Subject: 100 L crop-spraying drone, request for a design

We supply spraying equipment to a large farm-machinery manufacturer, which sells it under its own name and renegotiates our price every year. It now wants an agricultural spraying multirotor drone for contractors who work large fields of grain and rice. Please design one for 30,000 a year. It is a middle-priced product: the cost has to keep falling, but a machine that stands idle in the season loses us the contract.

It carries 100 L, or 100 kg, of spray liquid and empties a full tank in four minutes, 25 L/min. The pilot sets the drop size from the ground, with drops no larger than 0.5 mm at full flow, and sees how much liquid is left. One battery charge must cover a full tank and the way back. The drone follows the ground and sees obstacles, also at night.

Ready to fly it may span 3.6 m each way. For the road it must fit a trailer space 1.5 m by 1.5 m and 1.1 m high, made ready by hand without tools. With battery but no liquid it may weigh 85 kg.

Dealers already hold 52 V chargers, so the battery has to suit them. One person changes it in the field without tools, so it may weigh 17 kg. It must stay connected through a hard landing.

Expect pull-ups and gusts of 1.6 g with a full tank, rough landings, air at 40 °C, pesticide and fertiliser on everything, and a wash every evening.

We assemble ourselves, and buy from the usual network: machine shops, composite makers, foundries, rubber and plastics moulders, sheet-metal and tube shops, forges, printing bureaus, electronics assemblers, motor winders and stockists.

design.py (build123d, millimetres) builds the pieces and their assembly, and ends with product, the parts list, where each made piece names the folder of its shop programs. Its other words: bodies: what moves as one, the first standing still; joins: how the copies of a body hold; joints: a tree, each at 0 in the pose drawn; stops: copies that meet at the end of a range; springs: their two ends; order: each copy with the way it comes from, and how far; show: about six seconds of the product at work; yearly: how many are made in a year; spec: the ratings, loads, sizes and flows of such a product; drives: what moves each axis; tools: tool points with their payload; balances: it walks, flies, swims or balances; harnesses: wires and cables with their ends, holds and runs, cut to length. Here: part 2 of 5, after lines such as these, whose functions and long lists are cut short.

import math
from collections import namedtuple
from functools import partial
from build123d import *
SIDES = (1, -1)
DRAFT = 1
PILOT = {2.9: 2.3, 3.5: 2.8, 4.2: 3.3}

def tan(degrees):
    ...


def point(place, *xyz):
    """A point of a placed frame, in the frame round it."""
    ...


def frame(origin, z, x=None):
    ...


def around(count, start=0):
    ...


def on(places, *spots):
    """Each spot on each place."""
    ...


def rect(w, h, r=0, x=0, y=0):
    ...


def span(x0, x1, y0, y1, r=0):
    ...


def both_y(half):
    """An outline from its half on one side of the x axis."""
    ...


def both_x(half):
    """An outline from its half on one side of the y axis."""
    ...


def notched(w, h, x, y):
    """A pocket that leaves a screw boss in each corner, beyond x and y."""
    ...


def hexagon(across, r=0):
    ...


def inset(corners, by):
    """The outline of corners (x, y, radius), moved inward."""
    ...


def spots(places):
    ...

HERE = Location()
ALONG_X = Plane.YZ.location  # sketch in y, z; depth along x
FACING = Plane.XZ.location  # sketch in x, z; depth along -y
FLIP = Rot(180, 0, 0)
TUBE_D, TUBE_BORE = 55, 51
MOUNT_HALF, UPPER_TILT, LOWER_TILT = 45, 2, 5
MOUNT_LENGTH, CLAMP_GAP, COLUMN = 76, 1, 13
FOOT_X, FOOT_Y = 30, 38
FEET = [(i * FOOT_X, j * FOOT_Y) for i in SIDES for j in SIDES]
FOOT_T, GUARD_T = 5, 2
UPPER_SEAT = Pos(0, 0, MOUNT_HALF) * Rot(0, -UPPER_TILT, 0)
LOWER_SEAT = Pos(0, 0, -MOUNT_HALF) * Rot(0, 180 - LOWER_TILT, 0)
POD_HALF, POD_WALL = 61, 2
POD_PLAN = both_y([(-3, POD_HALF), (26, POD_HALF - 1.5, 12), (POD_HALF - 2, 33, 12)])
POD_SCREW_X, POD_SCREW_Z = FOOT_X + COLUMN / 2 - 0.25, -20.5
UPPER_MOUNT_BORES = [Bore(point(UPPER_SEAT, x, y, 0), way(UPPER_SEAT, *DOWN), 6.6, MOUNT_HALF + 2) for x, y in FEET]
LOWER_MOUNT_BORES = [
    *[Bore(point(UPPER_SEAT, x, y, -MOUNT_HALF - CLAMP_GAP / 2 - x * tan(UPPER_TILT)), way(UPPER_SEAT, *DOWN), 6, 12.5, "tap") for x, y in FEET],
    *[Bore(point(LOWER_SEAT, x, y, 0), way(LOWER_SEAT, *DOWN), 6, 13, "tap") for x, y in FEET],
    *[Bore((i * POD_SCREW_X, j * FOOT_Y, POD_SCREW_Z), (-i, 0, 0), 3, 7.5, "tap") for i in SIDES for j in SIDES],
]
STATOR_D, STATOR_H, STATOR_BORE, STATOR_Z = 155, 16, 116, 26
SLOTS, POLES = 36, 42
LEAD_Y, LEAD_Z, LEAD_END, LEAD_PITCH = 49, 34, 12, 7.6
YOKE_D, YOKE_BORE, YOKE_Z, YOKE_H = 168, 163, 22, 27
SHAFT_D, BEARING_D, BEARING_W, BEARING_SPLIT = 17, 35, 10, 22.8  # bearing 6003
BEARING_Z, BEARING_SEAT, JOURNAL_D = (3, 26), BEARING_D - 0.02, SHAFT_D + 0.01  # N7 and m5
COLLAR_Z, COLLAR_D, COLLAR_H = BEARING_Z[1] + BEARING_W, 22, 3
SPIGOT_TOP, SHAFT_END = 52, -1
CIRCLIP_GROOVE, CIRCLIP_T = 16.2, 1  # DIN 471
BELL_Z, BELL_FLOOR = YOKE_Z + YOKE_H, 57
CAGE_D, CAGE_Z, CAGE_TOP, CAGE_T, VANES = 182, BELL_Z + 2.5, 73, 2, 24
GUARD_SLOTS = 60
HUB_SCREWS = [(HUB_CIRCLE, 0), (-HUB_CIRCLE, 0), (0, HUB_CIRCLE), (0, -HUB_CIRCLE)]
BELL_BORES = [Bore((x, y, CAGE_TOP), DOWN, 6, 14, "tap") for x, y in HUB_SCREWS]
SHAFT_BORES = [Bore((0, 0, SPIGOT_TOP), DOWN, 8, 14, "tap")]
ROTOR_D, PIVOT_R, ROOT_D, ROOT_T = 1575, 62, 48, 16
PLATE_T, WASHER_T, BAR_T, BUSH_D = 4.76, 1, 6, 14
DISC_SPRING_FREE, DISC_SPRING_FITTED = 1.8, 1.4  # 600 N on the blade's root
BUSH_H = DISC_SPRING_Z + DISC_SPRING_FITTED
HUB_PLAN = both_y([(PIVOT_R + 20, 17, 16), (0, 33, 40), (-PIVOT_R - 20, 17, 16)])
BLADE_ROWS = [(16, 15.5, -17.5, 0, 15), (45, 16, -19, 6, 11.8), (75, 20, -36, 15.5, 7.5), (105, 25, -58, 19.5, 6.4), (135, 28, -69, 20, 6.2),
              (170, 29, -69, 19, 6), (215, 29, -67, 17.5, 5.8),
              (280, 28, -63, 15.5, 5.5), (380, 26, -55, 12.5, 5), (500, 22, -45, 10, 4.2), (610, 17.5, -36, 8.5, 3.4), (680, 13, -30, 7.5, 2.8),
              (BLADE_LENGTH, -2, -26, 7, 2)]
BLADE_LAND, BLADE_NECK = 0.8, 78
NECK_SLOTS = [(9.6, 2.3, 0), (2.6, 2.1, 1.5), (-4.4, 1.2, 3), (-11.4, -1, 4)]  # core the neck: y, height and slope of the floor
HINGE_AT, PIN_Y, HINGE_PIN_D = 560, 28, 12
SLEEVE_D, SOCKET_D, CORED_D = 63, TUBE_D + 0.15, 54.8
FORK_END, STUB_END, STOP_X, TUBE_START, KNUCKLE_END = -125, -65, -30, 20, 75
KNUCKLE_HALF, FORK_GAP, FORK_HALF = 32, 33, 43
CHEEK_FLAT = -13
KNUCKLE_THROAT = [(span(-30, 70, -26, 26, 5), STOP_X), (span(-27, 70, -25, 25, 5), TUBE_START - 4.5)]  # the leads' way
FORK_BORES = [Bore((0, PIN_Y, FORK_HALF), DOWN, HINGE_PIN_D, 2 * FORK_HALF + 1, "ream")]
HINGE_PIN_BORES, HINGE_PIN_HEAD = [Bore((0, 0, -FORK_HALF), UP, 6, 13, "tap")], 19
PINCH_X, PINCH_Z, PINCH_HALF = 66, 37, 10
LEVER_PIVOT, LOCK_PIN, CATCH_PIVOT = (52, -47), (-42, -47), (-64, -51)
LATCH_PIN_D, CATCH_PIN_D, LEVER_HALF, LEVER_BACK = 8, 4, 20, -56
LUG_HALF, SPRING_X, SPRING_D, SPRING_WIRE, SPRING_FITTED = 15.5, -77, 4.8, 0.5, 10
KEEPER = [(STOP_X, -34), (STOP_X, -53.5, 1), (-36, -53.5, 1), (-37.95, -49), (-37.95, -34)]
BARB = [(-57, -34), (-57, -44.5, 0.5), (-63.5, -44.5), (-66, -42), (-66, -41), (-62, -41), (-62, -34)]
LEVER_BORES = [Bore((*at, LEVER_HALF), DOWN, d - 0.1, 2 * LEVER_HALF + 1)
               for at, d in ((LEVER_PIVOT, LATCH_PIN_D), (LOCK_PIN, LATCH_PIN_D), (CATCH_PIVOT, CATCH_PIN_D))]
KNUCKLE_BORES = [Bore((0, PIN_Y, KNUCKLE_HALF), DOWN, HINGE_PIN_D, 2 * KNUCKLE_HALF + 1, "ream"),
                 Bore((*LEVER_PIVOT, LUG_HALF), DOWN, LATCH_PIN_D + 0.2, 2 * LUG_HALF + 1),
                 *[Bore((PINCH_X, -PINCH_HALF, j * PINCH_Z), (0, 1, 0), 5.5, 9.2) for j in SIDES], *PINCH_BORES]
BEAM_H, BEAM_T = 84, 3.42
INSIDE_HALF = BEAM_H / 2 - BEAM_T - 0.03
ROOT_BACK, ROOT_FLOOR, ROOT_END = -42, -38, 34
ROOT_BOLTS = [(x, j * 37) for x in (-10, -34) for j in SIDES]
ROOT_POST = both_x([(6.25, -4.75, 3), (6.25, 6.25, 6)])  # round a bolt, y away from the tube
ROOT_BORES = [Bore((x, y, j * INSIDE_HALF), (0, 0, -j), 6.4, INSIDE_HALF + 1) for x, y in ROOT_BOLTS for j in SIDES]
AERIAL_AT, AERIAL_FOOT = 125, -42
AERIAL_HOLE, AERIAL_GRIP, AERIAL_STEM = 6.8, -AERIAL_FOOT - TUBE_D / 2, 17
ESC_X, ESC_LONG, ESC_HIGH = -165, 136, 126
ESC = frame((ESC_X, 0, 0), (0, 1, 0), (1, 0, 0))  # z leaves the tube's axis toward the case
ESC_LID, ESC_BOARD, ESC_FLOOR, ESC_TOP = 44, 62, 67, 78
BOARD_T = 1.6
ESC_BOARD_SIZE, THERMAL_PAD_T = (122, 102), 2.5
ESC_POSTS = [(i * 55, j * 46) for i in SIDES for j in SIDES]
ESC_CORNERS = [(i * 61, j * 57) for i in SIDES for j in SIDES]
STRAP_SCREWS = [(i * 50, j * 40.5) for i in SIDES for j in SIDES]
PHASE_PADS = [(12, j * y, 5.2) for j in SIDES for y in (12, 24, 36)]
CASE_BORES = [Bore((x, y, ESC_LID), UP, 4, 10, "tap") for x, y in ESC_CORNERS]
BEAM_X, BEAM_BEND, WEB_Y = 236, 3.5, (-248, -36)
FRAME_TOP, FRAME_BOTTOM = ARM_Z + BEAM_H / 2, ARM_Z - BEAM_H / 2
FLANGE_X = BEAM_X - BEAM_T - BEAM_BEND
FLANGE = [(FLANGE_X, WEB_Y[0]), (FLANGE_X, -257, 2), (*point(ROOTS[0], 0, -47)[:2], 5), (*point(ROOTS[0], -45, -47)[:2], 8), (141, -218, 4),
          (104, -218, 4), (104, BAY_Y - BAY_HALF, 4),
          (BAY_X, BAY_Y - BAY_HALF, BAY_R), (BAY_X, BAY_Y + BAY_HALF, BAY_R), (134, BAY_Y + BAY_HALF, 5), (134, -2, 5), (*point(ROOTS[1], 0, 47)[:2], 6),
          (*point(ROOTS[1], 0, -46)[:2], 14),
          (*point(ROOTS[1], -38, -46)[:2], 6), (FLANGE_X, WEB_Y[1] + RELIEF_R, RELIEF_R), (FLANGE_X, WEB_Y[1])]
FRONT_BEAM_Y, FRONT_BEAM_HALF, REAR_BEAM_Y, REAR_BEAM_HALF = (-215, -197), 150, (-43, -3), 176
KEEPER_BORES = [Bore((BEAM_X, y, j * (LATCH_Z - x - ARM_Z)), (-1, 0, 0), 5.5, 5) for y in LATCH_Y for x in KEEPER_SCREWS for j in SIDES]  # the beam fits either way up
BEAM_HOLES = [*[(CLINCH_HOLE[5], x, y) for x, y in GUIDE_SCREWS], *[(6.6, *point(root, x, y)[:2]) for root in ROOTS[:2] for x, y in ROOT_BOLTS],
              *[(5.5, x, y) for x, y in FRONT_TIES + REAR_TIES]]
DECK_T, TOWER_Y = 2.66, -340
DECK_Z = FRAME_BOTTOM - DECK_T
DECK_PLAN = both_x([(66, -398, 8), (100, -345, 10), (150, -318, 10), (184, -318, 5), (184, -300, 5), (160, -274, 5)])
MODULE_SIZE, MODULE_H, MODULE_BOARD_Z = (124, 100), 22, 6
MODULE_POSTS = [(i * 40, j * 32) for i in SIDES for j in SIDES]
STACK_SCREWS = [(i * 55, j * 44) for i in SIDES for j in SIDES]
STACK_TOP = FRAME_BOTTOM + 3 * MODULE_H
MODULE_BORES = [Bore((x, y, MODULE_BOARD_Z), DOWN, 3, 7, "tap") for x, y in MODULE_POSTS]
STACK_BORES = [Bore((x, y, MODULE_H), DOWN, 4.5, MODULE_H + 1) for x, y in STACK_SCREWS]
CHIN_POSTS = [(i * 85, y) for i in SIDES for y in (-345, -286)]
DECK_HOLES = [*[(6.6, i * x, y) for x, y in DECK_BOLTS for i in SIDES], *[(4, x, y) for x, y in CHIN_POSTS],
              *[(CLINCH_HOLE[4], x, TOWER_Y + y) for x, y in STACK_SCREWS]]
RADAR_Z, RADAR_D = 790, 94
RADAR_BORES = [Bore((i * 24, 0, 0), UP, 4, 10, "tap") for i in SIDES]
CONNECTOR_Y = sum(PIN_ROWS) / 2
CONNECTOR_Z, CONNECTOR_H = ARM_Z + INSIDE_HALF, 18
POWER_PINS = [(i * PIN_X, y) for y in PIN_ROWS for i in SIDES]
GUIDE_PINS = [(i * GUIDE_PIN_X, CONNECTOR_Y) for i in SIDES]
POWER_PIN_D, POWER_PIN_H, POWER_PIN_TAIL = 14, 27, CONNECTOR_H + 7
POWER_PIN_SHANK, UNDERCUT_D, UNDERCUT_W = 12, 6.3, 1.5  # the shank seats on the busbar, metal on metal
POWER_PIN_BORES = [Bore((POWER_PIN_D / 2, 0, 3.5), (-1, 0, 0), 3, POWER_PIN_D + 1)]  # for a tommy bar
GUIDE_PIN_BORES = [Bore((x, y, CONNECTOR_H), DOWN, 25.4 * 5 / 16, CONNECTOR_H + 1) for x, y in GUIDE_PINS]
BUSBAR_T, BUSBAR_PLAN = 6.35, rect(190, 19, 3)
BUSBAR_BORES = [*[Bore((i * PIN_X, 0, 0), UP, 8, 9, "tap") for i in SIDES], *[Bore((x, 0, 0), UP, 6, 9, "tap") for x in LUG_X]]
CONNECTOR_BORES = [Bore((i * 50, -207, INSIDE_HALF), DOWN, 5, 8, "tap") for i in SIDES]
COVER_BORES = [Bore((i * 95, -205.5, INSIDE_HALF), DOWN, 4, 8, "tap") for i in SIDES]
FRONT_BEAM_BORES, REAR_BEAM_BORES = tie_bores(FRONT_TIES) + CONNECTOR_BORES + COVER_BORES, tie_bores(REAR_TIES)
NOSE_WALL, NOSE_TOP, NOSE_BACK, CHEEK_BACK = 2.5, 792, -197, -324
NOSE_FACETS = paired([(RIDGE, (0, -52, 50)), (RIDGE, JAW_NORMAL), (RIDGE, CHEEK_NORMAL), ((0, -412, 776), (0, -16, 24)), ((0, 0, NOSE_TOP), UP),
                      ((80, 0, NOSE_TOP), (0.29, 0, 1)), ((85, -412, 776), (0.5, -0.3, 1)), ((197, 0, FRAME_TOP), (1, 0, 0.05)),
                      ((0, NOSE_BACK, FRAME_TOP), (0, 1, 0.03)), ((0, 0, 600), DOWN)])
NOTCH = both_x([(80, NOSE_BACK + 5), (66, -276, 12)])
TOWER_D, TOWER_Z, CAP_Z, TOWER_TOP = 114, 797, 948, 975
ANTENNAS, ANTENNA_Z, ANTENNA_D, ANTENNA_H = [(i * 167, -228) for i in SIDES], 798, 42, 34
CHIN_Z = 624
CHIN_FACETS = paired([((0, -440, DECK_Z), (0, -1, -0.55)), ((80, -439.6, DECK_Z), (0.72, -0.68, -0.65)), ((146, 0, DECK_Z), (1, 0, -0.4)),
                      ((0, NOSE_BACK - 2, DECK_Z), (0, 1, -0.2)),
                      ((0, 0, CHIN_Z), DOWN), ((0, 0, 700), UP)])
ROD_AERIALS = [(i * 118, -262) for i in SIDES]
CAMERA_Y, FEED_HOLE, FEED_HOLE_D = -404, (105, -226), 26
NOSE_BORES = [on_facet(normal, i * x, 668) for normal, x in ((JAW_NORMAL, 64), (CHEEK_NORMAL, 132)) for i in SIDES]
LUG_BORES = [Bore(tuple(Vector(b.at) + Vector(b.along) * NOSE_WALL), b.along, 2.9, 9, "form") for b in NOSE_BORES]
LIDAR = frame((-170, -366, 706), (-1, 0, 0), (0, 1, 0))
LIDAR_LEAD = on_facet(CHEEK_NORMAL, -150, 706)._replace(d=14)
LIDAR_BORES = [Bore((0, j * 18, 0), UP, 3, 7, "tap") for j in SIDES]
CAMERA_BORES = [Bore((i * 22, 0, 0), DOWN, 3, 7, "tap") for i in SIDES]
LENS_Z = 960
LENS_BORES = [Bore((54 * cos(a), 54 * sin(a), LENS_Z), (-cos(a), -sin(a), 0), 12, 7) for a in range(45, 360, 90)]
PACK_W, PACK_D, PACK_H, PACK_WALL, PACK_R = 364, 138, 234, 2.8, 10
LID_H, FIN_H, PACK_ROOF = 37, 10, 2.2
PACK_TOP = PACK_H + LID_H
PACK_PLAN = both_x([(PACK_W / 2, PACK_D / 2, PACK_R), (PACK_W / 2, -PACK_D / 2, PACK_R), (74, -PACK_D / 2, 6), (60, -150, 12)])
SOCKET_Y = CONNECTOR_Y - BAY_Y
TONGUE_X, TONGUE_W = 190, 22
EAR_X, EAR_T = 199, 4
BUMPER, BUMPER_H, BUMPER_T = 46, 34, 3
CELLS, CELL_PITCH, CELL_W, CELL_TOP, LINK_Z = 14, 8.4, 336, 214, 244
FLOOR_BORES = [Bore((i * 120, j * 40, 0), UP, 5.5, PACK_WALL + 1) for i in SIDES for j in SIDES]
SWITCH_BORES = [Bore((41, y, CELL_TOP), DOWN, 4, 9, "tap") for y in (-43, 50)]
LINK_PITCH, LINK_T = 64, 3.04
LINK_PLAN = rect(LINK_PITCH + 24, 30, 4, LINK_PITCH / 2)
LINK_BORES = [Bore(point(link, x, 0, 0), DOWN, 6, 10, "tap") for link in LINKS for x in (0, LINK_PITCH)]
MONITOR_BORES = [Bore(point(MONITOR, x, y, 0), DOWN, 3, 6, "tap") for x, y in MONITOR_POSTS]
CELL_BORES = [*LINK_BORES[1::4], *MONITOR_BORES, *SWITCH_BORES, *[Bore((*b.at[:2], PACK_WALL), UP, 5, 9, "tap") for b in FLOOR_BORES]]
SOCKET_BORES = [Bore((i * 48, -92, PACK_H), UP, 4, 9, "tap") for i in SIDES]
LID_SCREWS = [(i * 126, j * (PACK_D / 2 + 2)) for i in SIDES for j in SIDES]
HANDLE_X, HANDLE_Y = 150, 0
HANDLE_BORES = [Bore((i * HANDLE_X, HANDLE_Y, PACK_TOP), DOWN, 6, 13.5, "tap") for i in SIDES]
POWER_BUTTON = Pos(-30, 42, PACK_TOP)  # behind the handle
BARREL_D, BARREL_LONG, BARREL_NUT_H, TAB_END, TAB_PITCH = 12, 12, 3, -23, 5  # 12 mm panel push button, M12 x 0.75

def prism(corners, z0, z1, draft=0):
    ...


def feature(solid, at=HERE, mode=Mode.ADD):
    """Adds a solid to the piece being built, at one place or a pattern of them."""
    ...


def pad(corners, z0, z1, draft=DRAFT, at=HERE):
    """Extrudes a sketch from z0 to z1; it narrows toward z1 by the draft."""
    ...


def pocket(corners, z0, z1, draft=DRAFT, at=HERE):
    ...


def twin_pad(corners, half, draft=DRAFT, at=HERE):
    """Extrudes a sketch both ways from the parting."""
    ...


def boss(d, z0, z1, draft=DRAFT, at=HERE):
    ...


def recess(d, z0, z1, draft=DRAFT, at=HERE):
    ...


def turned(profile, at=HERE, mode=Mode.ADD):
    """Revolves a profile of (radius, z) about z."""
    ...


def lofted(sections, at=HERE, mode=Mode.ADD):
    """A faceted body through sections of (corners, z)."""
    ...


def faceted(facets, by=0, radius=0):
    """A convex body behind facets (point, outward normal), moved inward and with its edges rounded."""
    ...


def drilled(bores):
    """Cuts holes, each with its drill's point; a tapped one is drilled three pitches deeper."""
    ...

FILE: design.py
# Pod


def mount_half(seat, side):
    """A saddle on the arm tube, with four columns under a motor's feet."""
    start, top = side * CLAMP_GAP / 2, side * (MOUNT_HALF + 6)
    near, far = (20, 24) if side > 0 else (POD_SCREW_Z + 2.3, POD_SCREW_Z - 2.3)
    boss(TUBE_D + 7, -FOOT_X, FOOT_X, 0, ALONG_X)
    pocket(rect(100, 100), start, -side * TUBE_D, 0)
    pad(rect(2 * FOOT_X, 2 * FOOT_Y + 6), start, side * 5)
    pad(rect(4.5, 2 * FOOT_Y), start, top, at=spots([(FOOT_X, 0), (-FOOT_X, 0)]))
    pad(rect(COLUMN, 10.6, 3), start, top, at=spots(FEET))
    pocket(rect(120, 120), -GUARD_T, 20, 0, seat)
    boss(9.2, -GUARD_T - 0.2, 0, 6, on([seat], *spots(FEET)))
    recess(5 + 0.5 * side, start, near, 1, spots([(x + 1.5 - 0.3 * side, y) for x, y in FEET]))  # leads for the drill
    for x, y in FEET:
        recess(5 + 0.5 * side, point(seat, x, y, 1)[2], far, 1, Pos(point(seat, x, y, -8)[:2]))
    recess(TUBE_D, -MOUNT_LENGTH, MOUNT_LENGTH, 0, ALONG_X)


def make_upper_mount(cast=False):
    with BuildPart() as mount:
        mount_half(UPPER_SEAT, 1)
        if not cast:
            drilled(UPPER_MOUNT_BORES)
    return mount.part


def make_lower_mount(cast=False):
    with BuildPart() as mount:
        mount_half(LOWER_SEAT, -1)
        boss(5.9, -TUBE_D / 2 - 1, -TUBE_BORE / 2, 3)  # the peg that clocks the pod on the tube
        if not cast:
            drilled(LOWER_MOUNT_BORES)
    return mount.part


def make_pod_cover(outer):
    """The outboard cover carries a hexagonal pad; the inboard one lets the tube and the phase leads in."""
    edge = MOUNT_HALF - GUARD_T - 0.5
    top, bottom = (DRAFT, LOWER_TILT) if outer else (UPPER_TILT, DRAFT)
    screws = on([ALONG_X], *spots([(j * FOOT_Y, POD_SCREW_Z) for j in SIDES]))
    with BuildPart() as cover:
        pad(POD_PLAN, -edge, edge, 0)
        pocket(both_y([(-5, POD_HALF - POD_WALL), *inset(POD_PLAN, POD_WALL)[1:3]]), -edge, edge, 0)
        feature(prism([(0, -edge), (80, 80 * tan(bottom) - edge), (80, edge - 80 * tan(top)), (0, edge)], -80, 80), FACING, Mode.INTERSECT)
        if outer:
            badge = [(0, -36, 5), (27, -21, 5), (27, 21, 5), (0, 38, 5), (-27, 21, 5), (-27, -21, 5)]
            pad(badge, POD_HALF - 2.5, POD_HALF + 0.5, 25, ALONG_X)
            pocket(inset(badge, 2), POD_HALF - 4.5, POD_HALF - 1.5, 25, ALONG_X)
        room = prism(inset(POD_PLAN, POD_WALL / 2), -edge, edge)
        for j in SIDES:
            bumper = [(j * y, z, 3) for y, z in both_y([(31.5, 22), (37, 33), (47, 33), (52, 22)])] if outer else span(j * 31.5, j * 44.5, -34, 34, 4)
            feature(ALONG_X * prism(bumper, 25, POD_HALF - 3, 2) - room)
            pocket(inset(bumper, POD_WALL), 25, POD_HALF - 5, 2, ALONG_X)
        boss(10.6, POD_HALF - 3.5, POD_SCREW_X, 1, screws)
        recess(7.2, POD_HALF, POD_SCREW_X + 2, 1, screws)
        recess(3.4, POD_SCREW_X + 2, POD_SCREW_X, 0, screws)
        if not outer:
            recess(TUBE_D + 1.5, POD_HALF, POD_HALF - 6, 1, ALONG_X)
            pocket(rect(9, 50, 3), POD_HALF, 20, 1, on([ALONG_X], *spots([(j * (LEAD_Y + 1.5), 0) for j in SIDES])))
    return cover.part


# Motor


def make_motor_base(cast=False):
    seat, top = STATOR_BORE / 2 - 0.03, STATOR_Z + STATOR_H
    low, high = BEARING_Z[0] + BEARING_W, BEARING_Z[1]
    with BuildPart() as base:
        turned([(54.4, 0), (60.5, 0), (60, STATOR_Z + 0.4), (seat + 0.7, STATOR_Z + 0.4), (seat + 0.4, top), (55.2, top)])
        turned([(17.1, 0), (21.5, 0), (20.8, COLLAR_Z), (17.1, COLLAR_Z), (16.7, high + 0.4), (15.4, high + 0.4), (15, low - 0.4), (16.7, low - 0.4)])
        pad(span(19, 57, -1.7, 1.7), 0, 22, at=around(6))
        for x, y in FEET:
            pad(span(math.hypot(x, y) - 8, 57, -9, 9, 5), 0, FOOT_T, 2, Rot(0, 0, math.degrees(math.atan2(y, x))))
        recess(12, 30, FOOT_T, 1, spots(FEET))
        recess(6.9, FOOT_T, 0, 2, spots(FEET))
        pocket(span(-12.3, 12.3, 45, 70), top, LEAD_Z, 1.5)  # keys the stator by its lead block
        if not cast:
            recess(BEARING_SEAT, 0, low, 0)
            recess(BEARING_SEAT, COLLAR_Z, high, 0)
            turned(span(seat, 62, STATOR_Z, top), mode=Mode.SUBTRACT)
    return base.part


def make_stator():
    with BuildPart() as stator:
        turned(span(STATOR_BORE / 2, 62, 0, STATOR_H))
        pad(both_y([(61, 2.5), (75, 2.5), (75.5, 5.5), (STATOR_D / 2 - 0.2, 5.5)]), 0, STATOR_H, 0, around(SLOTS))
        pad(span(63, 74.5, -5, 5), -5, STATOR_H + 4, 0, around(SLOTS))
        pad(span(-12, 12, LEAD_Y - 4.5, 60), LEAD_Z - STATOR_Z + 0.2, STATOR_H, 0)
        pad(rect(23.6, 8.4, 4, 0, LEAD_Y), LEAD_END - STATOR_Z, STATOR_H, 0)
    return stator.part


def make_magnet_ring():
    with BuildPart() as magnets:
        turned(span(STATOR_D / 2 + 0.7, YOKE_BORE / 2 - 0.04, 0, STATOR_H + 1))
        pocket(span(70, YOKE_BORE / 2 - 0.8, -0.8, 0.8), 0, STATOR_H + 1, 0, around(POLES))
    return magnets.part


def make_yoke():
    with BuildPart() as yoke:
        turned(span(YOKE_BORE / 2, YOKE_D / 2, 0, YOKE_H))
    return yoke.part


def make_motor_shaft():
    r, spigot, groove = JOURNAL_D / 2, SHAFT_D / 2 - 0.01, BEARING_Z[0] - CIRCLIP_T - 0.1
    with BuildPart() as shaft:
        turned([(0, SHAFT_END), (r - 0.5, SHAFT_END), (r, SHAFT_END + 0.5), (r, COLLAR_Z), (COLLAR_D / 2, COLLAR_Z),
                (COLLAR_D / 2, COLLAR_Z + COLLAR_H),
                (spigot, COLLAR_Z + COLLAR_H), (spigot, SPIGOT_TOP - 0.5), (spigot - 0.5, SPIGOT_TOP), (0, SPIGOT_TOP)])
        turned(span(CIRCLIP_GROOVE / 2, r, groove, BEARING_Z[0]), mode=Mode.SUBTRACT)
        drilled(SHAFT_BORES)
    return shaft.part


def make_bearing_ring(bore, outside):
    """The balls and seals go with the outer ring."""
    with BuildPart() as ring:
        turned(span(bore / 2, outside / 2, 0, BEARING_W))
        chamfer(ring.edges().filter_by(GeomType.CIRCLE), 0.3)
    return ring.part


def make_circlip():
    with BuildPart() as clip:
        boss(CIRCLIP_GROOVE + 3.8, 0, CIRCLIP_T, 0, Pos(0, 0.4))
        pad(span(-5, 5, -11.3, -6, 1), 0, CIRCLIP_T, 0)
        recess(CIRCLIP_GROOVE, 0, CIRCLIP_T, 0)
        pocket(span(-1.6, 1.6, -13, 0), 0, CIRCLIP_T, 0)
    return clip.part


def make_bell(cast=False):
    spigot, hub = YOKE_BORE / 2 - 0.03, COLLAR_Z + COLLAR_H
    with BuildPart() as bell:
        turned([(78.2, BELL_Z), (78.4, BELL_Z - 5), (spigot + 0.3, BELL_Z - 5), (spigot + 0.5, BELL_Z), (CAGE_D / 2, BELL_Z),
                (CAGE_D / 2 - 0.1, CAGE_Z), (78.3, CAGE_Z)])
        turned([(4.4, SPIGOT_TOP + 1), (7.8, SPIGOT_TOP + 1), (8.2, hub), (13.2, hub), (13.5, BELL_Z), (13, CAGE_TOP - CAGE_T),
                (9.6, CAGE_TOP - CAGE_T), (9.2, BELL_FLOOR), (4.6, BELL_FLOOR)])
        pad(span(11, 80, -5, 5), BELL_Z, CAGE_Z, 2, around(8))
        for turn in around(8):
            lofted([(span(11, 72, -1.9, 1.9), CAGE_Z), (span(11.4, 30, -1.4, 1.4), CAGE_TOP - CAGE_T)], turn)
        boss(12.4, BELL_Z, CAGE_TOP, 1, spots(HUB_SCREWS))
        recess(4.9, BELL_Z, CAGE_TOP - 2, 1, spots(HUB_SCREWS))
        if not cast:
            recess(SHAFT_D, hub, SPIGOT_TOP + 1, 0)
            turned(span(spigot, 85, BELL_Z - 6, BELL_Z), mode=Mode.SUBTRACT)
            drilled(BELL_BORES)
    return bell.part


def make_guard():
    r = YOKE_D / 2
    with BuildPart() as guard:
        turned([(54.5, -GUARD_T), (64, -GUARD_T), (r - 2.2, 6), (r - 2, 8.5), (r - 0.1, 14.5), (r, 17.5), (r - 1.7, 17.5), (r - 1.8, 14.5),
                (r - 3.9, 8.5), (r - 4, 7.3), (63.5, 0), (54.6, 0)])
        pocket(span(r - 6, r + 2, -1.9, 1.9), 8.5, 14.5, 0, around(GUARD_SLOTS, 3))
        boss(17, -GUARD_T, 0, 2, spots(FEET))
        recess(9.6, -GUARD_T, 0, 2, spots(FEET))
    return guard.part


def make_cage():
    r, middle = CAGE_D / 2, (CAGE_Z + CAGE_TOP - CAGE_T) / 2
    with BuildPart() as cage:
        turned(span(r - 9, r, middle, middle + 1.6))
        for end in (CAGE_Z, CAGE_TOP - CAGE_T):
            pad(span(r - 18, r - 0.3, -0.9, 0.9), middle, end, at=around(VANES, 7.5))
    return cage.part


def make_cage_cover():
    with BuildPart() as cover:
        boss(CAGE_D, CAGE_TOP - CAGE_T, CAGE_TOP, 1)
        recess(12, CAGE_TOP - CAGE_T, CAGE_TOP, 2, spots(HUB_SCREWS))
        recess(14.5, CAGE_TOP - CAGE_T, CAGE_TOP, 2, spots([(i * PIVOT_R, 0) for i in SIDES]))
        turned([(CAGE_D / 2 - 19.6, CAGE_TOP - 1), (CAGE_D / 2 - 19.4, CAGE_TOP - 5), (CAGE_D / 2 - 18.2, CAGE_TOP - 5),
                (CAGE_D / 2 - 18, CAGE_TOP - 1)])  # centres the vanes
    return cover.part


# Rotor


def make_hub_plate():
    with BuildPart() as plate:
        pad(HUB_PLAN, 0, PLATE_T, 0)
        recess(6.4, 0, PLATE_T, 0, spots(HUB_SCREWS))
        recess(8.2, 0, PLATE_T, 0, spots([(i * PIVOT_R, 0) for i in SIDES]))
    return plate.part


def make_clamp_bar(forged=False):
    with BuildPart() as bar:
        pad(both_y([(PIVOT_R + 20, 21, 18), (0, 14, 60), (-PIVOT_R - 20, 21, 18)]), 0, BAR_T, 7)
        boss(15, 0, -BUSH_H - forged, 4, spots(HUB_SCREWS[:2]))
        if not forged:
            recess(6.4, BAR_T, -BUSH_H, 0, spots(HUB_SCREWS[:2]))
            recess(8.2, BAR_T, 0, 0, spots([(i * PIVOT_R, 0) for i in SIDES]))
    return bar.part


def make_blade_bush():
    with BuildPart() as bush:
        turned(span(4.1, BUSH_D / 2, 0, BUSH_H))
        chamfer(bush.edges().filter_by(GeomType.CIRCLE).group_by(SortBy.RADIUS)[-1], 0.4)
    return bush.part


def make_disc_spring():
    with BuildPart() as spring:
        turned([(14, 0), (14, 0.8), (7.1, DISC_SPRING_FREE), (7.1, DISC_SPRING_FREE - 0.8)])
    return spring.part


def aerofoil(x, lead, trail, angle, thick, hand):
    """A cambered section with a small land at both edges, where the mould parts. Along the neck it fills out to a blunt bar."""
    blunt = max(1 - (x / BLADE_NECK)**2, 0)

    def skin(side):
        for s in (0, 0.04, 0.15, 0.35, 0.6, 0.85, 1):
            y = lead + (trail - lead) * s
            half = BLADE_LAND / 2 + (thick - BLADE_LAND) * ((1 - blunt) * 1.45 * s**0.6 * (1 - s) + blunt * (4 * s * (1 - s))**0.2 / 2)
            yield Vector(x, hand * y, y * tan(angle) + 0.16 * (lead - trail) * s * (1 - s) * min(angle / 7, 1) * 0.5 + side * half)

    upper, lower = list(skin(1)), list(skin(-1))
    knots = [0, 0.06, 0.17, 0.36, 0.6, 0.85, 1]
    return Wire([Edge.make_spline(upper, parameters=knots), Edge.make_line(upper[-1], lower[-1]), Edge.make_spline(lower, parameters=knots),
                 Edge.make_line(lower[0], upper[0])])


def blade_foil(hand):
    return Solid.make_loft([aerofoil(*row, hand) for row in BLADE_ROWS])


def make_blade(hand):
    with BuildPart() as blade:
        add(blade_foil(hand))
        turned([(0, -ROOT_T / 2), (ROOT_D / 2 - 0.3, -ROOT_T / 2), (ROOT_D / 2, 0), (ROOT_D / 2 - 0.3, ROOT_T / 2), (0, ROOT_T / 2)], Rot(0, 0, 180))
        for side in SIDES:
            recess(BUSH_D + 0.35, side * ROOT_T / 2, 0, 0.6)
            pocket(both_y([(11, 2.7, 2.2), (19.9, 6.7, 2)]), side * ROOT_T / 2, side * 1.8, 2, around(8, 22.5))
        slot = prism(rect(66, 3.3, 1.5), -ROOT_T, ROOT_T / 2, 1.5)
        for y, floor, slope in NECK_SLOTS:
            feature(slot.split(Plane(Pos(0, 0, floor) * Rot(0, slope, 0)), Keep.BOTTOM), Pos(54, hand * y), Mode.SUBTRACT)
    return blade.part


# Arm


def make_root_sleeve(cast=False):
    with BuildPart() as sleeve:
        turned([(0, ROOT_BACK), (SLEEVE_D / 2, ROOT_BACK), (SLEEVE_D / 2, 2), (37, 2), (SLEEVE_D / 2, ROOT_END - 6), (SLEEVE_D / 2, ROOT_END),
                (0, ROOT_END)], ALONG_X)
        twin_pad(span(0.3, 5, -43, 43), BEAM_H / 2 - 1)
        twin_pad(ROOT_POST, INSIDE_HALF, 0.6, at=[Pos(x, y) * (HERE if y > 0 else FLIP) for x, y in ROOT_BOLTS])
        twin_pad(rect(3.4, 74), INSIDE_HALF, 0.7, spots([(x, 0) for x, _ in ROOT_BOLTS[::2]]))
        twin_pad(span(-34, 2, -1.9, 1.9), INSIDE_HALF, 0.7, at=spots([(0, j * 37) for j in SIDES]))
        recess(CORED_D, ROOT_END, ROOT_FLOOR, 0.55, ALONG_X)
        recess(TUBE_BORE + 1, ROOT_FLOOR, ROOT_BACK, 3, ALONG_X)
        recess(6, INSIDE_HALF, 2, 0.6, on([HERE, FLIP], *spots(ROOT_BOLTS)))
        if not cast:
            recess(SOCKET_D, ROOT_END, ROOT_FLOOR, 0, ALONG_X)
            drilled(ROOT_BORES)
    return sleeve.part


def make_stub(length, aerial=False):
    with BuildPart() as tube:
        turned(span(TUBE_BORE / 2, TUBE_D / 2, ROOT_FLOOR, ROOT_FLOOR + length), ALONG_X)
        if aerial:
            recess(10, 0, -TUBE_D, 0, Pos(AERIAL_AT, 0))
    return tube.part


def make_arm_tube():
    with BuildPart() as tube:
        turned(span(TUBE_BORE / 2, TUBE_D / 2, TUBE_START - HINGE_AT, MOUNT_LENGTH / 2), ALONG_X)
        recess(6.2, -TUBE_D, TUBE_D, 0)
        pocket(rect(70, 28, 12, -22), 0, TUBE_D, 0, ESC)  # the leads' way to the controller
    return tube.part


def make_fork(cast=False):
    cheek = [(STOP_X - 4, -29), (-14, -24, 10), (19, 14, 17), (19, 46, 17), (STOP_X - 4, 40)]
    with BuildPart() as fork:
        boss(SLEEVE_D, FORK_END, STUB_END + 3, 0, ALONG_X)
        lofted([(both_y([(28.5, 0), (27, 22, 14), (-27, 22, 14), (-28.5, 0)]), -100),
                (both_y([(35, 0), (34, 33, 27), (-33, 33, 27), (-34, 0)]), STUB_END),
                (both_y([(46, 0), (45, 37.5, 8), (-37, 37.5, 8), (-38, 0)]), STOP_X)], ALONG_X)
        twin_pad(KEEPER, LUG_HALF)
        twin_pad([(x, min(y + 3, -31) if y == -34 else y, *r) for x, y, *r in BARB], 7)
        for side in SIDES:
            pad(cheek, side * 31, side * 38, 2)
            boss(25, side * 37, side * FORK_HALF, 5, Pos(0, PIN_Y))
            recess(10.5, side * FORK_HALF, side * 34, 2, Pos(0, PIN_Y))
            rib = [(span(8, 44, -1.9, 1.9), side * 35), (span(8.2, 16, -1.6, 1.6), side * (FORK_HALF - 1))]
            lofted(rib, [Pos(0, PIN_Y) * Rot(0, 0, a) for a in (185, 210, 235, 260)])
        pocket(both_y([(STOP_X, FORK_GAP - 0.8), (25, FORK_GAP - 0.2)]), -60, 29.5, 0, FACING)
        lofted([(rect(TUBE_BORE, TUBE_BORE, 25), STUB_END - 0.3), (rect(52, 52, 25), STUB_END + 2), (rect(58, 56, 19), STUB_END + 5),
                (rect(72, 62, 5, 4), STOP_X)], ALONG_X, Mode.SUBTRACT)
        recess(CORED_D, FORK_END, STUB_END - 0.3, 0.6, ALONG_X)
        if not cast:
            recess(SOCKET_D, FORK_END, STUB_END, 0, ALONG_X)
            pocket(span(CHEEK_FLAT, 30, -40, 60), -FORK_GAP, FORK_GAP, 0)
            drilled(FORK_BORES)
    return fork.part


def make_knuckle(cast=False):
    plan = [(STOP_X + 0.05, -37), (TUBE_START, -33, 3), (TUBE_START, 29, 3), (17.4, 34), (14, 34.5), (9, 42, 8), (-11, 42, 11), (STOP_X + 0.05, 8)]
    with BuildPart() as knuckle:
        twin_pad(plan, KNUCKLE_HALF, 0.7)
        boss(SLEEVE_D, TUBE_START - 4, KNUCKLE_END, 0, ALONG_X)
        twin_pad(rect(15, 15, 7, *LEVER_PIVOT), LUG_HALF)
        twin_pad(span(LEVER_PIVOT[0] - 4, LEVER_PIVOT[0] + 4, -42, -26), LUG_HALF)
        twin_pad(rect(11, 2 * PINCH_HALF + 1, 2, PINCH_X), PINCH_Z + 5.5, 0.8)
        for side in SIDES:
            recess(6.5, side * LUG_HALF, 0, 2, Pos(*LEVER_PIVOT))
            pocket(span(45, KNUCKLE_END + 2, -1.5, 1.5), side * 44, side * 20, 1)
        lofted(KNUCKLE_THROAT, ALONG_X, Mode.SUBTRACT)
        recess(TUBE_BORE - 1.5, TUBE_START - 5, TUBE_START, 2, ALONG_X)
        recess(CORED_D, KNUCKLE_END, TUBE_START, 0.6, ALONG_X)
        if not cast:
            recess(TUBE_D + 0.04, KNUCKLE_END, TUBE_START, 0, ALONG_X)
            drilled(KNUCKLE_BORES)
    return knuckle.part


def make_hinge_pin():
    r, end = HINGE_PIN_D / 2 - 0.025, -FORK_HALF
    with BuildPart() as pin:
        turned([(0, end), (r - 0.5, end), (r, end + 0.5), (r, FORK_HALF), (HINGE_PIN_HEAD / 2, FORK_HALF), (HINGE_PIN_HEAD / 2, FORK_HALF + 2),
                (0, FORK_HALF + 2)])
        drilled(HINGE_PIN_BORES)
    return pin.part


def make_lever(moulded=False):
    side_view = [(72, LEVER_BACK - 3, 1), (72, LEVER_BACK), (58, -40, 5), (-50, -40, 5), (-72, -46, 5), (-96, -53, 2), (-96, LEVER_BACK - 3, 2)]
    with BuildPart() as lever:
        pad(span(-96, 72, -LEVER_HALF - 0.3, LEVER_HALF + 0.3, 6), -LEVER_BACK + 3, 38, 1, FACING)
        feature(prism([c[:2] for c in side_view], -30, 30), mode=Mode.INTERSECT)
        pocket(span(-110, 90, -LUG_HALF - 0.7, LUG_HALF + 0.7), 38, -LEVER_BACK, 1, FACING)
        boss(3.4, -LEVER_BACK, -LEVER_BACK - 2.5, 3, Pos(SPRING_X, 0) * FACING)
        if not moulded:
            drilled(LEVER_BORES)
    return lever.part


def make_catch():
    """Hook and trigger, round the pivot."""
    with BuildPart() as catch:
        twin_pad(rect(8.6, 8.6, 4), LUG_HALF)
        twin_pad([(-2, 2), (-4, 5), (-4, 10.3), (0.8, 10.3), (0.8, 11.3), (-1.5, 13.5), (-8, 13.5, 2), (-9, 8.5), (-28, 8.5, 1), (-28, 5), (-8, 5),
                  (-3.5, -1)], 11, 0.6)
        recess(CATCH_PIN_D + 0.5, LUG_HALF, 0, 0.6, [HERE, FLIP])
    return catch.part

def make_aerial_collar():
    with BuildPart() as collar:
        boss(TUBE_D + 6, -9, 13, 1, ALONG_X)
        pad(span(-7, 7, AERIAL_FOOT - 7, -TUBE_D / 2), -9, 9, 0.6, ALONG_X)
        pocket(rect(12.6, 30), AERIAL_FOOT - 8, AERIAL_FOOT)  # leaves two lips that keep the aerial hanging down
        recess(TUBE_D + 0.5, -9, 13, 0.6, ALONG_X)
        recess(AERIAL_HOLE, 0, AERIAL_FOOT - 1, 0)
    return collar.part


def make_rod_aerial(elbow=False):
    r, barb = AERIAL_HOLE / 2 - 0.05, AERIAL_GRIP + 0.1
    with BuildPart() as aerial:
        turned([(0, AERIAL_STEM), (r - 0.4, AERIAL_STEM), (r + 0.45, barb), (r, barb), (r, 0), (6, 0),
                *([(6, -12), (0, -12)] if elbow else [(5, -78, 3), (0, -78)])])
        if elbow:
            turned([(0, 0), (5.8, 0), (5, 72, 3), (0, 72)], Pos(0, 0, -6) * FACING)
        pocket(span(1.2, 2.2, -5, 5), AERIAL_STEM, 4, 0, around(2))
        pocket(span(-1.2, 1.2, 2.6, 5), AERIAL_STEM, 4, 0, around(2))
    return aerial.part


def make_arm_clip():
    """Its fork lies over and under the other arm's tube when both are folded."""
    plan = [(32, 32, 31.5), (-10, 32), (-104, 37.2), (-104, 32.4), (-62, 29, 24), (-47, -4, 28), (-62, -37, 24), (-98, -37), (-100, -42.7),
            (-56, -46, 25), (-25, -32, 10), (32, -32, 31.5)]
    hollow = [(-9, 30.3), (-92, 34.8), (-92, 33.2), (-68, 31), (-59, 26), (-52, 15.5), (-46.5, -4), (-52, -23), (-60, -34), (-69, -39), (-92, -39.2),
              (-92, -41.2), (-69, -42.5), (-55, -42), (-26, -30),
              (-9, -30.3), (-9, -28.6), (-16, -26), (-26.5, -15.5), (-31.5, 0), (-26.5, 15.5), (-16, 26), (-9, 28.6)]
    with BuildPart() as clip:
        twin_pad(plan, 11)
        for side in SIDES:
            pocket(hollow, side * 11, side * 1.5, 2)
            recess(TUBE_D + 0.3, side * 11, 0, 0.7)
    return clip.part


# Motor controller


def make_controller_bracket():
    with BuildPart() as bracket:
        pad(rect(ESC_LONG, ESC_HIGH, 8), ESC_LID, ESC_LID - 3, 2)
        pad(rect(ESC_LONG - 4, 64, 3), ESC_LID - 3, CLAMP_GAP / 2)
        pocket(rect(ESC_LONG - 11, TUBE_D + 2, 2), 0, ESC_LID - 3)
        boss(9.4, ESC_LID - 3, CLAMP_GAP / 2, 0.6, spots(STRAP_SCREWS))
        pad(rect(3, 7), ESC_LID - 3, CLAMP_GAP / 2, 0.6, spots([(x, y * 0.84) for x, y in STRAP_SCREWS]))
        recess(5.6, ESC_LID, 17, 0.6, spots(STRAP_SCREWS))
        recess(PILOT[4.2] + 0.1, 0, 13, 0.6, spots(STRAP_SCREWS))
        recess(TUBE_D, -ESC_LONG, ESC_LONG, 0, ALONG_X)
        pocket(span(-48, 40, -17, 17, 8), ESC_LID - 4, ESC_LID, 2)
        boss(6.6, ESC_LID, ESC_BOARD, 1, spots(ESC_POSTS))
        recess(PILOT[2.9], ESC_BOARD, ESC_BOARD - 10, 0, spots(ESC_POSTS))
        recess(4.5, ESC_LID - 3, ESC_LID, 0, spots(ESC_CORNERS))
        lofted([(span(-1.3, 1.3, 30, 60), ESC_LID - 3), (span(-0.9, 0.9, 30.2, 33), 18)],
               on([HERE, Rot(0, 0, 180)], *spots([(x, 0) for x in (-36, -18, 0, 18, 36)])))
    return bracket.part


def make_controller_strap():
    half = ESC_LONG / 2 - 3
    with BuildPart() as strap:
        boss(TUBE_D + 7, -half - 1, half + 1, 0, ALONG_X)
        feature(prism(rect(2 * half, 100), -CLAMP_GAP / 2, -TUBE_D, 1), mode=Mode.INTERSECT)
        pad(rect(16, 94, 5), -CLAMP_GAP / 2, -4.5, 2, spots([(i * STRAP_SCREWS[0][0], 0) for i in SIDES]))
        recess(TUBE_D, -ESC_LONG, ESC_LONG, 0, ALONG_X)
        recess(4.6, 0, -5, 0, spots(STRAP_SCREWS))
        pocket(both_x([(24, 7, 1), (38, 19, 1)]), -TUBE_D, 0, 1, [HERE, Rot(0, 0, 180)])
    return strap.part


def make_controller_case(cast=False):
    """The potting that keeps the spray from this and the other boards isn't drawn."""
    with BuildPart() as case:
        pad(rect(ESC_LONG, ESC_HIGH, 8), ESC_LID, ESC_FLOOR + 2.2, 1.5)
        pocket(notched(ESC_LONG - 4.4, ESC_HIGH - 4.4, 57, 53), ESC_LID, ESC_FLOOR, 1.5)
        pad(rect(2.4, ESC_HIGH - 14), ESC_FLOOR + 2, ESC_TOP, 3, spots([(x, 0) for x in range(-28, 57, 7)]))
        pad(rect(60, 86, 3, 8), ESC_FLOOR, ESC_BOARD + BOARD_T + THERMAL_PAD_T, 3)  # bears on the thermal pad
        pocket(rect(12, 8.8), ESC_LID, ESC_LID + 15, 2, spots([(ESC_LONG / 2, y) for _, y, _ in PHASE_PADS]))
        if not cast:
            drilled(CASE_BORES)
    return case.part


def make_board(size, holes, wire_holes=()):
    with BuildPart() as board:
        with BuildSketch():
            Rectangle(*size)
            with Locations(*holes):
                Circle(1.6, mode=Mode.SUBTRACT)
            for x, y, d in wire_holes:
                with Locations((x, y)):
                    Circle(d / 2, mode=Mode.SUBTRACT)
        extrude(amount=BOARD_T)
    return board.part


def make_slab(w, h, thick):
    with BuildPart() as slab:
        pad(rect(w, h, 2), 0, thick, 0)
    return slab.part


# Centre frame


def make_side_beam():
    half = BEAM_H / 2
    with BuildPart() as beam:
        pad(both_y([(FLANGE_X, half - BEAM_T), (BEAM_X - BEAM_T, half - BEAM_T, BEAM_BEND)]) + both_y([(FLANGE_X, -half),
            (BEAM_X, -half, BEAM_BEND + BEAM_T)]), -WEB_Y[0], -WEB_Y[1], 0, FACING)
        pad(FLANGE, 0, BEAM_T, 0, [Pos(0, 0, half - BEAM_T), Pos(0, 0, -half)])
        for d, x, y in BEAM_HOLES:
            recess(d, -half, half, 0, Pos(x, y))
        drilled(KEEPER_BORES)
    return beam.part


def front_beam_section():
    front, back = FRONT_BEAM_Y
    return both_y([(back - 3.5, INSIDE_HALF - 6, 2), (front, INSIDE_HALF - 6, 1), (front, INSIDE_HALF, 1), (back, INSIDE_HALF, 1)])


def rear_beam_section():
    front, back = REAR_BEAM_Y
    return span(front, back, -INSIDE_HALF, INSIDE_HALF, 4), span(front + 2.5, back - 2.5, 5 - INSIDE_HALF, INSIDE_HALF - 5, 3)


def make_front_beam():
    with BuildPart() as beam:
        pad(front_beam_section(), -FRONT_BEAM_HALF, FRONT_BEAM_HALF, 0, ALONG_X)
        drilled(FRONT_BEAM_BORES)
    return beam.part


def make_rear_beam():
    outside, void = rear_beam_section()
    with BuildPart() as beam:
        pad(outside, -REAR_BEAM_HALF, REAR_BEAM_HALF, 0, ALONG_X)
        pocket(void, -REAR_BEAM_HALF, REAR_BEAM_HALF, 0, ALONG_X)
        drilled(REAR_BEAM_BORES)
    return beam.part


def make_deck():
    with BuildPart() as deck:
        pad(DECK_PLAN, 0, DECK_T, 0)
        for d, x, y in DECK_HOLES:
            recess(d, 0, DECK_T, 0, Pos(x, y))
    return deck.part


def make_module_case(cast=False):
    with BuildPart() as case:
        pad(rect(*MODULE_SIZE, 7), MODULE_H, 0, 1.5)
        pocket(notched(MODULE_SIZE[0] - 3.6, MODULE_SIZE[1] - 3.6, 51, 40), MODULE_H, 1.8, 1.5)
        boss(7, 1.5, MODULE_BOARD_Z, 3, spots(MODULE_POSTS))
        pocket(rect(MODULE_SIZE[0] + 10, 72), MODULE_H, MODULE_BOARD_Z, 2)
        pad(rect(2.6, 9), MODULE_H, 2, 1.2, spots([(x, -MODULE_SIZE[1] / 2 - 3) for x in range(-36, 37, 8)]))
        if not cast:
            drilled(MODULE_BORES + STACK_BORES)
    return case.part


def make_radar_base():
    high = RADAR_Z - STACK_TOP
    with BuildPart() as base:
        pad(rect(*MODULE_SIZE, 7), 0, 3, 2)
        boss(80, 2, high, 3)
        recess(75, 0, high - 3, 3)
        recess(4.5, 0, high, 0, spots(STACK_SCREWS + [b.at[:2] for b in RADAR_BORES]))
    return base.part


def make_radar():
    with BuildPart() as radar:
        turned([(0, 0), (RADAR_D / 2, 0), (RADAR_D / 2, 22), (RADAR_D / 2 - 4, 24), (RADAR_D / 2 - 4, 150), (RADAR_D / 2 - 6, 152),
                (RADAR_D / 2 - 6, 178), (0, 178)])
        boss(11, 30, RADAR_D / 2 - 1, 0, [frame((0, 0, LENS_Z - RADAR_Z), -Vector(b.along)) for b in LENS_BORES])
        drilled(RADAR_BORES)
    return radar.part


def make_connector_body(moulded=False):
    with BuildPart() as body:
        pad(span(-60, 60, -268, -199, 8), 0, 4, 2)
        pad(rect(108, 50, 16, 0, CONNECTOR_Y), 4, CONNECTOR_H, 2)
        pocket(rect(102, 44, 13, 0, CONNECTOR_Y), 0, CONNECTOR_H - 3, 2)
        boss(15, CONNECTOR_H - 2, 0, 1, spots(GUIDE_PINS))
        boss(POWER_PIN_SHANK + 4.5, CONNECTOR_H - 2, 0, 1, spots(POWER_PINS))
        recess(POWER_PIN_SHANK + 0.7, 0, CONNECTOR_H, 0.6, spots(POWER_PINS))
        recess(7.2, 0, CONNECTOR_H, 1, spots(GUIDE_PINS))
        recess(5.5, 0, 4, 0, spots([b.at[:2] for b in CONNECTOR_BORES]))
        if not moulded:
            drilled(GUIDE_PIN_BORES)
    return body.part


def pin_profile(d, high, tail, lead_in=3.5):
    return [(0, -tail), (3.2, -tail), (4, 0.8 - tail), (4, 0), (d / 2, 0), (d / 2, high - lead_in), (d / 2 - lead_in, high), (0, high)]


def make_contact_pin(*sizes):
    with BuildPart() as pin:
        turned(pin_profile(*sizes))
    return pin.part


def make_power_pin():
    with BuildPart() as pin:
        turned(pin_profile(POWER_PIN_D, POWER_PIN_H, POWER_PIN_TAIL, 1.5))
        boss(POWER_PIN_SHANK, 0, -CONNECTOR_H, 0)
        turned(span(UNDERCUT_D / 2, POWER_PIN_D, -CONNECTOR_H - UNDERCUT_W, -CONNECTOR_H), mode=Mode.SUBTRACT)
        drilled(POWER_PIN_BORES)
    return pin.part


def make_busbar():
    with BuildPart() as bar:
        pad(BUSBAR_PLAN, 0, BUSBAR_T, 0)
        drilled(BUSBAR_BORES)
    return bar.part


# Nose


def make_nose_cover(moulded=False):
    tower, wells = Pos(0, TOWER_Y), spots([b.at[:2] for b in COVER_BORES])
    with BuildPart() as cover:
        add(faceted(NOSE_FACETS, 0, 5))
        boss(TOWER_D + 10, 778, TOWER_Z, 4, tower)
        boss(58, 755, ANTENNA_Z, 2, spots(ANTENNAS))
        feature(faceted(NOSE_FACETS, NOSE_WALL) - prism(inset(NOTCH, -NOSE_WALL - 1), TOWER_Z, FRAME_TOP, 1), mode=Mode.SUBTRACT)
        pocket(NOTCH, TOWER_Z, FRAME_TOP - 1, 1)
        pocket([(-500, 500), (-500, DECK_Z), (CHEEK_BACK - 2, DECK_Z), (CHEEK_BACK, FRAME_TOP), (0, FRAME_TOP), (0, 500)], -250, 250, 0, ALONG_X)
        turned([(0, 770), (TOWER_D / 2 + 2.6, 770), (TOWER_D / 2 + 1.2, TOWER_Z - NOSE_WALL), (TOWER_D / 2 - 2.5, TOWER_Z - NOSE_WALL),
                (TOWER_D / 2 - 2.5, TOWER_Z), (0, TOWER_Z)], tower, Mode.SUBTRACT)
        recess(53, 750, ANTENNA_Z - NOSE_WALL, 2, spots(ANTENNAS))
        recess(10, ANTENNA_Z - NOSE_WALL, ANTENNA_Z, 0, spots(ANTENNAS))
        for well in wells:
            feature(well * prism(both_x([(7.3, 12), (7.4, 1), (7.4, -7.4, 2)]), NOSE_TOP, CONNECTOR_Z, 1) & faceted(NOSE_FACETS, 0.8))
        recess(10.4, NOSE_TOP, CONNECTOR_Z + 3, 1, wells)
        recess(4.5, CONNECTOR_Z, CONNECTOR_Z + 3, 0, wells)
        if not moulded:
            drilled([*NOSE_BORES, LIDAR_LEAD])
    return cover.part


def make_chin(moulded=False):
    with BuildPart() as chin:
        add(faceted(CHIN_FACETS, 0, 6))
        feature(faceted(CHIN_FACETS, NOSE_WALL, 6 - NOSE_WALL), mode=Mode.SUBTRACT)
        pocket(rect(600, 1200), DECK_Z, 800, 0)
        room = faceted(NOSE_FACETS, NOSE_WALL + 0.05) & faceted(CHIN_FACETS, 1)
        for b in LUG_BORES:
            feature(Pos(b.at[:2]) * Rot(0, 0, math.degrees(math.atan2(b.along[1], b.along[0]))) * prism(span(-6, 7.5, -3.3, 3.3), CHIN_Z, 673,
                0.6) & room)
        boss(7.6, CHIN_Z + 1, DECK_Z, 0.6, spots(CHIN_POSTS))
        recess(PILOT[3.5] + 0.1, DECK_Z, DECK_Z - 14, 0.6, spots(CHIN_POSTS))
        recess(3.6, CHIN_Z, CHIN_Z + 18, 0.6, spots(CHIN_POSTS))
        boss(12, CHIN_Z + 1, CHIN_Z + AERIAL_GRIP, 1, spots(ROD_AERIALS))
        recess(AERIAL_HOLE, CHIN_Z, CHIN_Z + AERIAL_GRIP, 0, spots(ROD_AERIALS))
        recess(3.4, CHIN_Z, CHIN_Z + NOSE_WALL, 0, spots([(b.at[0], CAMERA_Y) for b in CAMERA_BORES]))
        recess(16, CHIN_Z, CHIN_Z + NOSE_WALL, 0, Pos(0, CAMERA_Y))
        recess(FEED_HOLE_D, CHIN_Z, CHIN_Z + NOSE_WALL, 0, Pos(*FEED_HOLE))
        if not moulded:
            drilled(LUG_BORES)
    return chin.part


def make_radome():
    r, top = TOWER_D / 2, TOWER_D / 2 - 2.5
    with BuildPart() as radome:
        turned([(r - 2.6, TOWER_Z - 2.5), (r - 2.6, TOWER_Z), (r, TOWER_Z), (top, CAP_Z), (top - 2.1, CAP_Z), (top - 2.2, CAP_Z + 2.5),
                (top - 3.5, CAP_Z + 2.5), (r - 3.9, TOWER_Z - 2.5)])
    return radome.part


def make_tower_cap(moulded=False):
    r = TOWER_D / 2 - 2.5
    with BuildPart() as cap:
        turned([(r, CAP_Z), (r - 0.8, TOWER_TOP - 9, 4), (r - 6, TOWER_TOP, 3), (0, TOWER_TOP), (0, TOWER_TOP - 2), (r - 7.2, TOWER_TOP - 2),
                (r - 2.8, TOWER_TOP - 9.6), (r - 2, CAP_Z)])
        if not moulded:
            drilled(LENS_BORES)
    return cap.part


def make_lens():
    with BuildPart() as lens:
        turned([(0, 0), (5.95, 0), (5.95, 4, 2), (0, 4)])
    return lens.part


def make_antenna_cap():
    with BuildPart() as cap:
        turned([(ANTENNA_D / 2, 0), (ANTENNA_D / 2 - 1, ANTENNA_H, 2.5), (0, ANTENNA_H), (0, ANTENNA_H - 2), (ANTENNA_D / 2 - 3, ANTENNA_H - 2, 1),
                (ANTENNA_D / 2 - 2, 0)])
    return cap.part


def make_lidar_housing():
    with BuildPart() as housing:
        pad(rect(62, 64, 6), -62, 0, 1.5, LIDAR)
        pocket(rect(57, 59, 4), -62, -NOSE_WALL, 1.5, LIDAR)
        feature(faceted(NOSE_FACETS), mode=Mode.SUBTRACT)
        recess(16, -NOSE_WALL, 0, 0, LIDAR * Pos(-3, 0))
        recess(3.4, -NOSE_WALL, 0, 0, on([LIDAR], *spots([b.at for b in LIDAR_BORES])))
    return housing.part


def make_lidar():
    with BuildPart() as lidar:
        boss(56, 0, 14, 0)
        pocket(span(24.5, 30, -1.2, 1.2), 3, 14, 0, around(24))
        drilled(LIDAR_BORES)
    return lidar.part


def make_lidar_dome():
    with BuildPart() as dome:
        turned([(0, 0), (21, 0), (21, 23, 20), (0, 23)])
    return dome.part


def make_chin_camera():
    with BuildPart() as camera:
        pad([(22, 0), (-20, 0), (-24, 7), (-36, -10), (-26, -13), (-26, -33), (-30, -42), (22, -42)], -30, 30, 0, ALONG_X)
        pad(span(-42, 42, -22, 22, 5), -14, -42, 0)
        turned([(0, 31), (5, 31), (6, 34), (9, 34), (10, 20), (0, 20)], Pos(0, 0, -23) * FACING)
        drilled(CAMERA_BORES)
    return camera.part


# Battery


def make_battery_case(moulded=False):
    plan = rect(PACK_W, PACK_D, PACK_R)
    with BuildPart() as case:
        pad(plan, PACK_H, 0)
        pad(rect(30, PACK_D + 3, 1), PACK_H, 38, at=spots([(x, 0) for x in range(-144, 145, 36)]))
        for side in SIDES:
            lofted([(span(side * 170, side * TONGUE_X, -1.9, 1.9), PACK_H), (span(side * 170, side * (TONGUE_X - 1.1), -0.8, 0.8), PACK_H - 120)],
                   spots([(0, j * (TONGUE_W / 2 - 1.9)) for j in SIDES]))
        pad(both_x([(74, 1 - PACK_D / 2), (60, -150, 12)]), PACK_H, PACK_H - 3)
        pocket(inset(plan, PACK_WALL), PACK_H, PACK_WALL)
        pad(rect(7, 7, 1.5), PACK_H, PACK_H - 13, at=spots(LID_SCREWS))
        recess(PILOT[3.5] + 0.1, PACK_H, PACK_H - 11.5, 0.6, spots(LID_SCREWS))
        pocket(rect(100, 44, 14, 0, SOCKET_Y), PACK_H, PACK_H - 3, 0)
        recess(4.5, PACK_H, PACK_H - 3, 0, spots([b.at[:2] for b in SOCKET_BORES]))
        if not moulded:
            drilled(FLOOR_BORES)
    return case.part


def make_battery_top(cast=False):
    with BuildPart() as top:
        pad(PACK_PLAN, PACK_H, PACK_TOP)
        pad(rect(2 * EAR_X, 36, 3), PACK_H, PACK_H + EAR_T, 2)  # the ears rest on the guides, under the catches
        pocket(inset(PACK_PLAN, 2), PACK_H, PACK_TOP - PACK_ROOF, 1.5)
        pad(span(-1.3, 1.3, -140, -62), PACK_TOP - 1, PACK_TOP + FIN_H, 2.5, spots([(x, 0) for x in range(-49, 50, 7)]))
        pad(span(-1.3, 1.3, -60, 60), PACK_TOP - 1, PACK_TOP + FIN_H, 2.5, spots([(i * x, 0) for x in range(63, 92, 7) for i in SIDES]))
        pad(span(-56, 56, -58, -18, 5), PACK_TOP - 1, PACK_TOP + FIN_H, 5)
        pocket(span(-53.5, 53.5, -55.5, -20.5, 3), PACK_TOP - 3, PACK_TOP + FIN_H - PACK_ROOF, 5)
        boss(11.5, PACK_TOP - 1, PACK_TOP - 11, 3, spots([b.at[:2] for b in HANDLE_BORES]))
        for x, y in LID_SCREWS:
            pad(rect(16, 5, 0, x, y - math.copysign(5.4, y)), PACK_TOP - 1, PACK_H, 1.5)
            pocket(rect(11.5, 20, 4, x, y + math.copysign(5.4, y)), PACK_TOP, PACK_H + 3, 1.5)
        pad(rect(10, 8, 2), PACK_H, PACK_H + 3, 2, spots(LID_SCREWS))
        recess(4.2, PACK_H + 3, PACK_H, 3, spots(LID_SCREWS))
        recess(BARREL_D + 0.4, 0, -PACK_ROOF, 2, POWER_BUTTON)
        if not cast:
            drilled(HANDLE_BORES)
    return top.part


def make_power_button():
    """Barrel and plunger as one body."""
    with BuildPart() as button:
        turned([(0, 1.8), (4.5, 1.8), (4.5, 1.5), (6.2, 1.5), (7, 0.7), (7, 0), (BARREL_D / 2, 0), (BARREL_D / 2, -BARREL_LONG), (5, -BARREL_LONG),
                (5, TAB_END + 5), (0, TAB_END + 5)])
        pad(rect(0.5, 2.2), TAB_END + 5, TAB_END, 0, spots([(i * TAB_PITCH / 2, 0) for i in SIDES]))
    return button.part


def make_barrel_nut():
    with BuildPart() as nut:
        pad(hexagon(14), 0, BARREL_NUT_H, 0)
        recess(BARREL_D, 0, BARREL_NUT_H, 0)
    return nut.part


def make_bumper():
    """A corner cap; the pack's corner is at the origin."""
    corner = inset(span(-80, 0, -80, 0, 6), -BUMPER_H * tan(DRAFT) - 0.05)
    with BuildPart() as bumper:
        lofted([(inset(corner, -BUMPER_T), -BUMPER_H), (inset(corner, 0.6 - BUMPER_T), 0), (inset(corner, 0.6), BUMPER_T)])
        pocket(corner, -BUMPER_H, 0)
        feature(prism([(10, 10), (-BUMPER, 10), (-BUMPER, -30), (-30, -BUMPER), (10, -BUMPER)], -BUMPER_H, 10, 1), mode=Mode.INTERSECT)
    return bumper.part


def make_battery_handle():
    arch = [(HANDLE_X + 12, 0), (HANDLE_X - 14, 0, 10), (55, 36, 150)]
    with BuildPart() as handle:
        pad(both_x(arch) + both_x([(-x, z + 4.5, *r) for x, z, *r in arch]), -15, 15, 0, FACING)
        feature(prism(rect(2 * HANDLE_X + 23, 29, 6), 0, 50, 2), mode=Mode.INTERSECT)
        recess(6.5, 0, 4.5, 0, spots([(i * HANDLE_X, 0) for i in SIDES]))
    return handle.part


def make_cell_stack():
    with BuildPart() as stack:
        pad(rect(CELL_W - 4, CELLS * CELL_PITCH - 5), PACK_WALL, CELL_TOP, 0)
        pad(rect(CELL_W, CELL_PITCH - 4.6), PACK_WALL, CELL_TOP - 6, 0, spots([(0, (k - (CELLS - 1) / 2) * CELL_PITCH) for k in range(CELLS)]))
        boss(18, CELL_TOP, LINK_Z, 0, spots([b.at[:2] for b in LINK_BORES[1::4]]))
        boss(6, CELL_TOP, CELL_TOP + 8, 0, spots([b.at[:2] for b in MONITOR_BORES]))
        drilled(CELL_BORES)
    return stack.part


def make_link():
    with BuildPart() as link:
        pad(LINK_PLAN, 0, LINK_T, 0)
        recess(6.6, 0, LINK_T, 0, spots([(0, 0), (LINK_PITCH, 0)]))
    return link.part


def make_pack_switch():
    with BuildPart() as switch:
        pad(span(2, 80, -35, 45, 3), CELL_TOP, LINK_Z - 4, 0)
        pad(span(31, 51, -49, 56, 3), CELL_TOP, CELL_TOP + 3, 0)
        recess(4.5, CELL_TOP, CELL_TOP + 3, 0, spots([b.at[:2] for b in SWITCH_BORES]))
        boss(18, LINK_Z - 4, LINK_Z, 0, spots([b.at[:2] for b in LINK_BORES[3:5]]))
        drilled(LINK_BORES[3:5])
    return switch.part
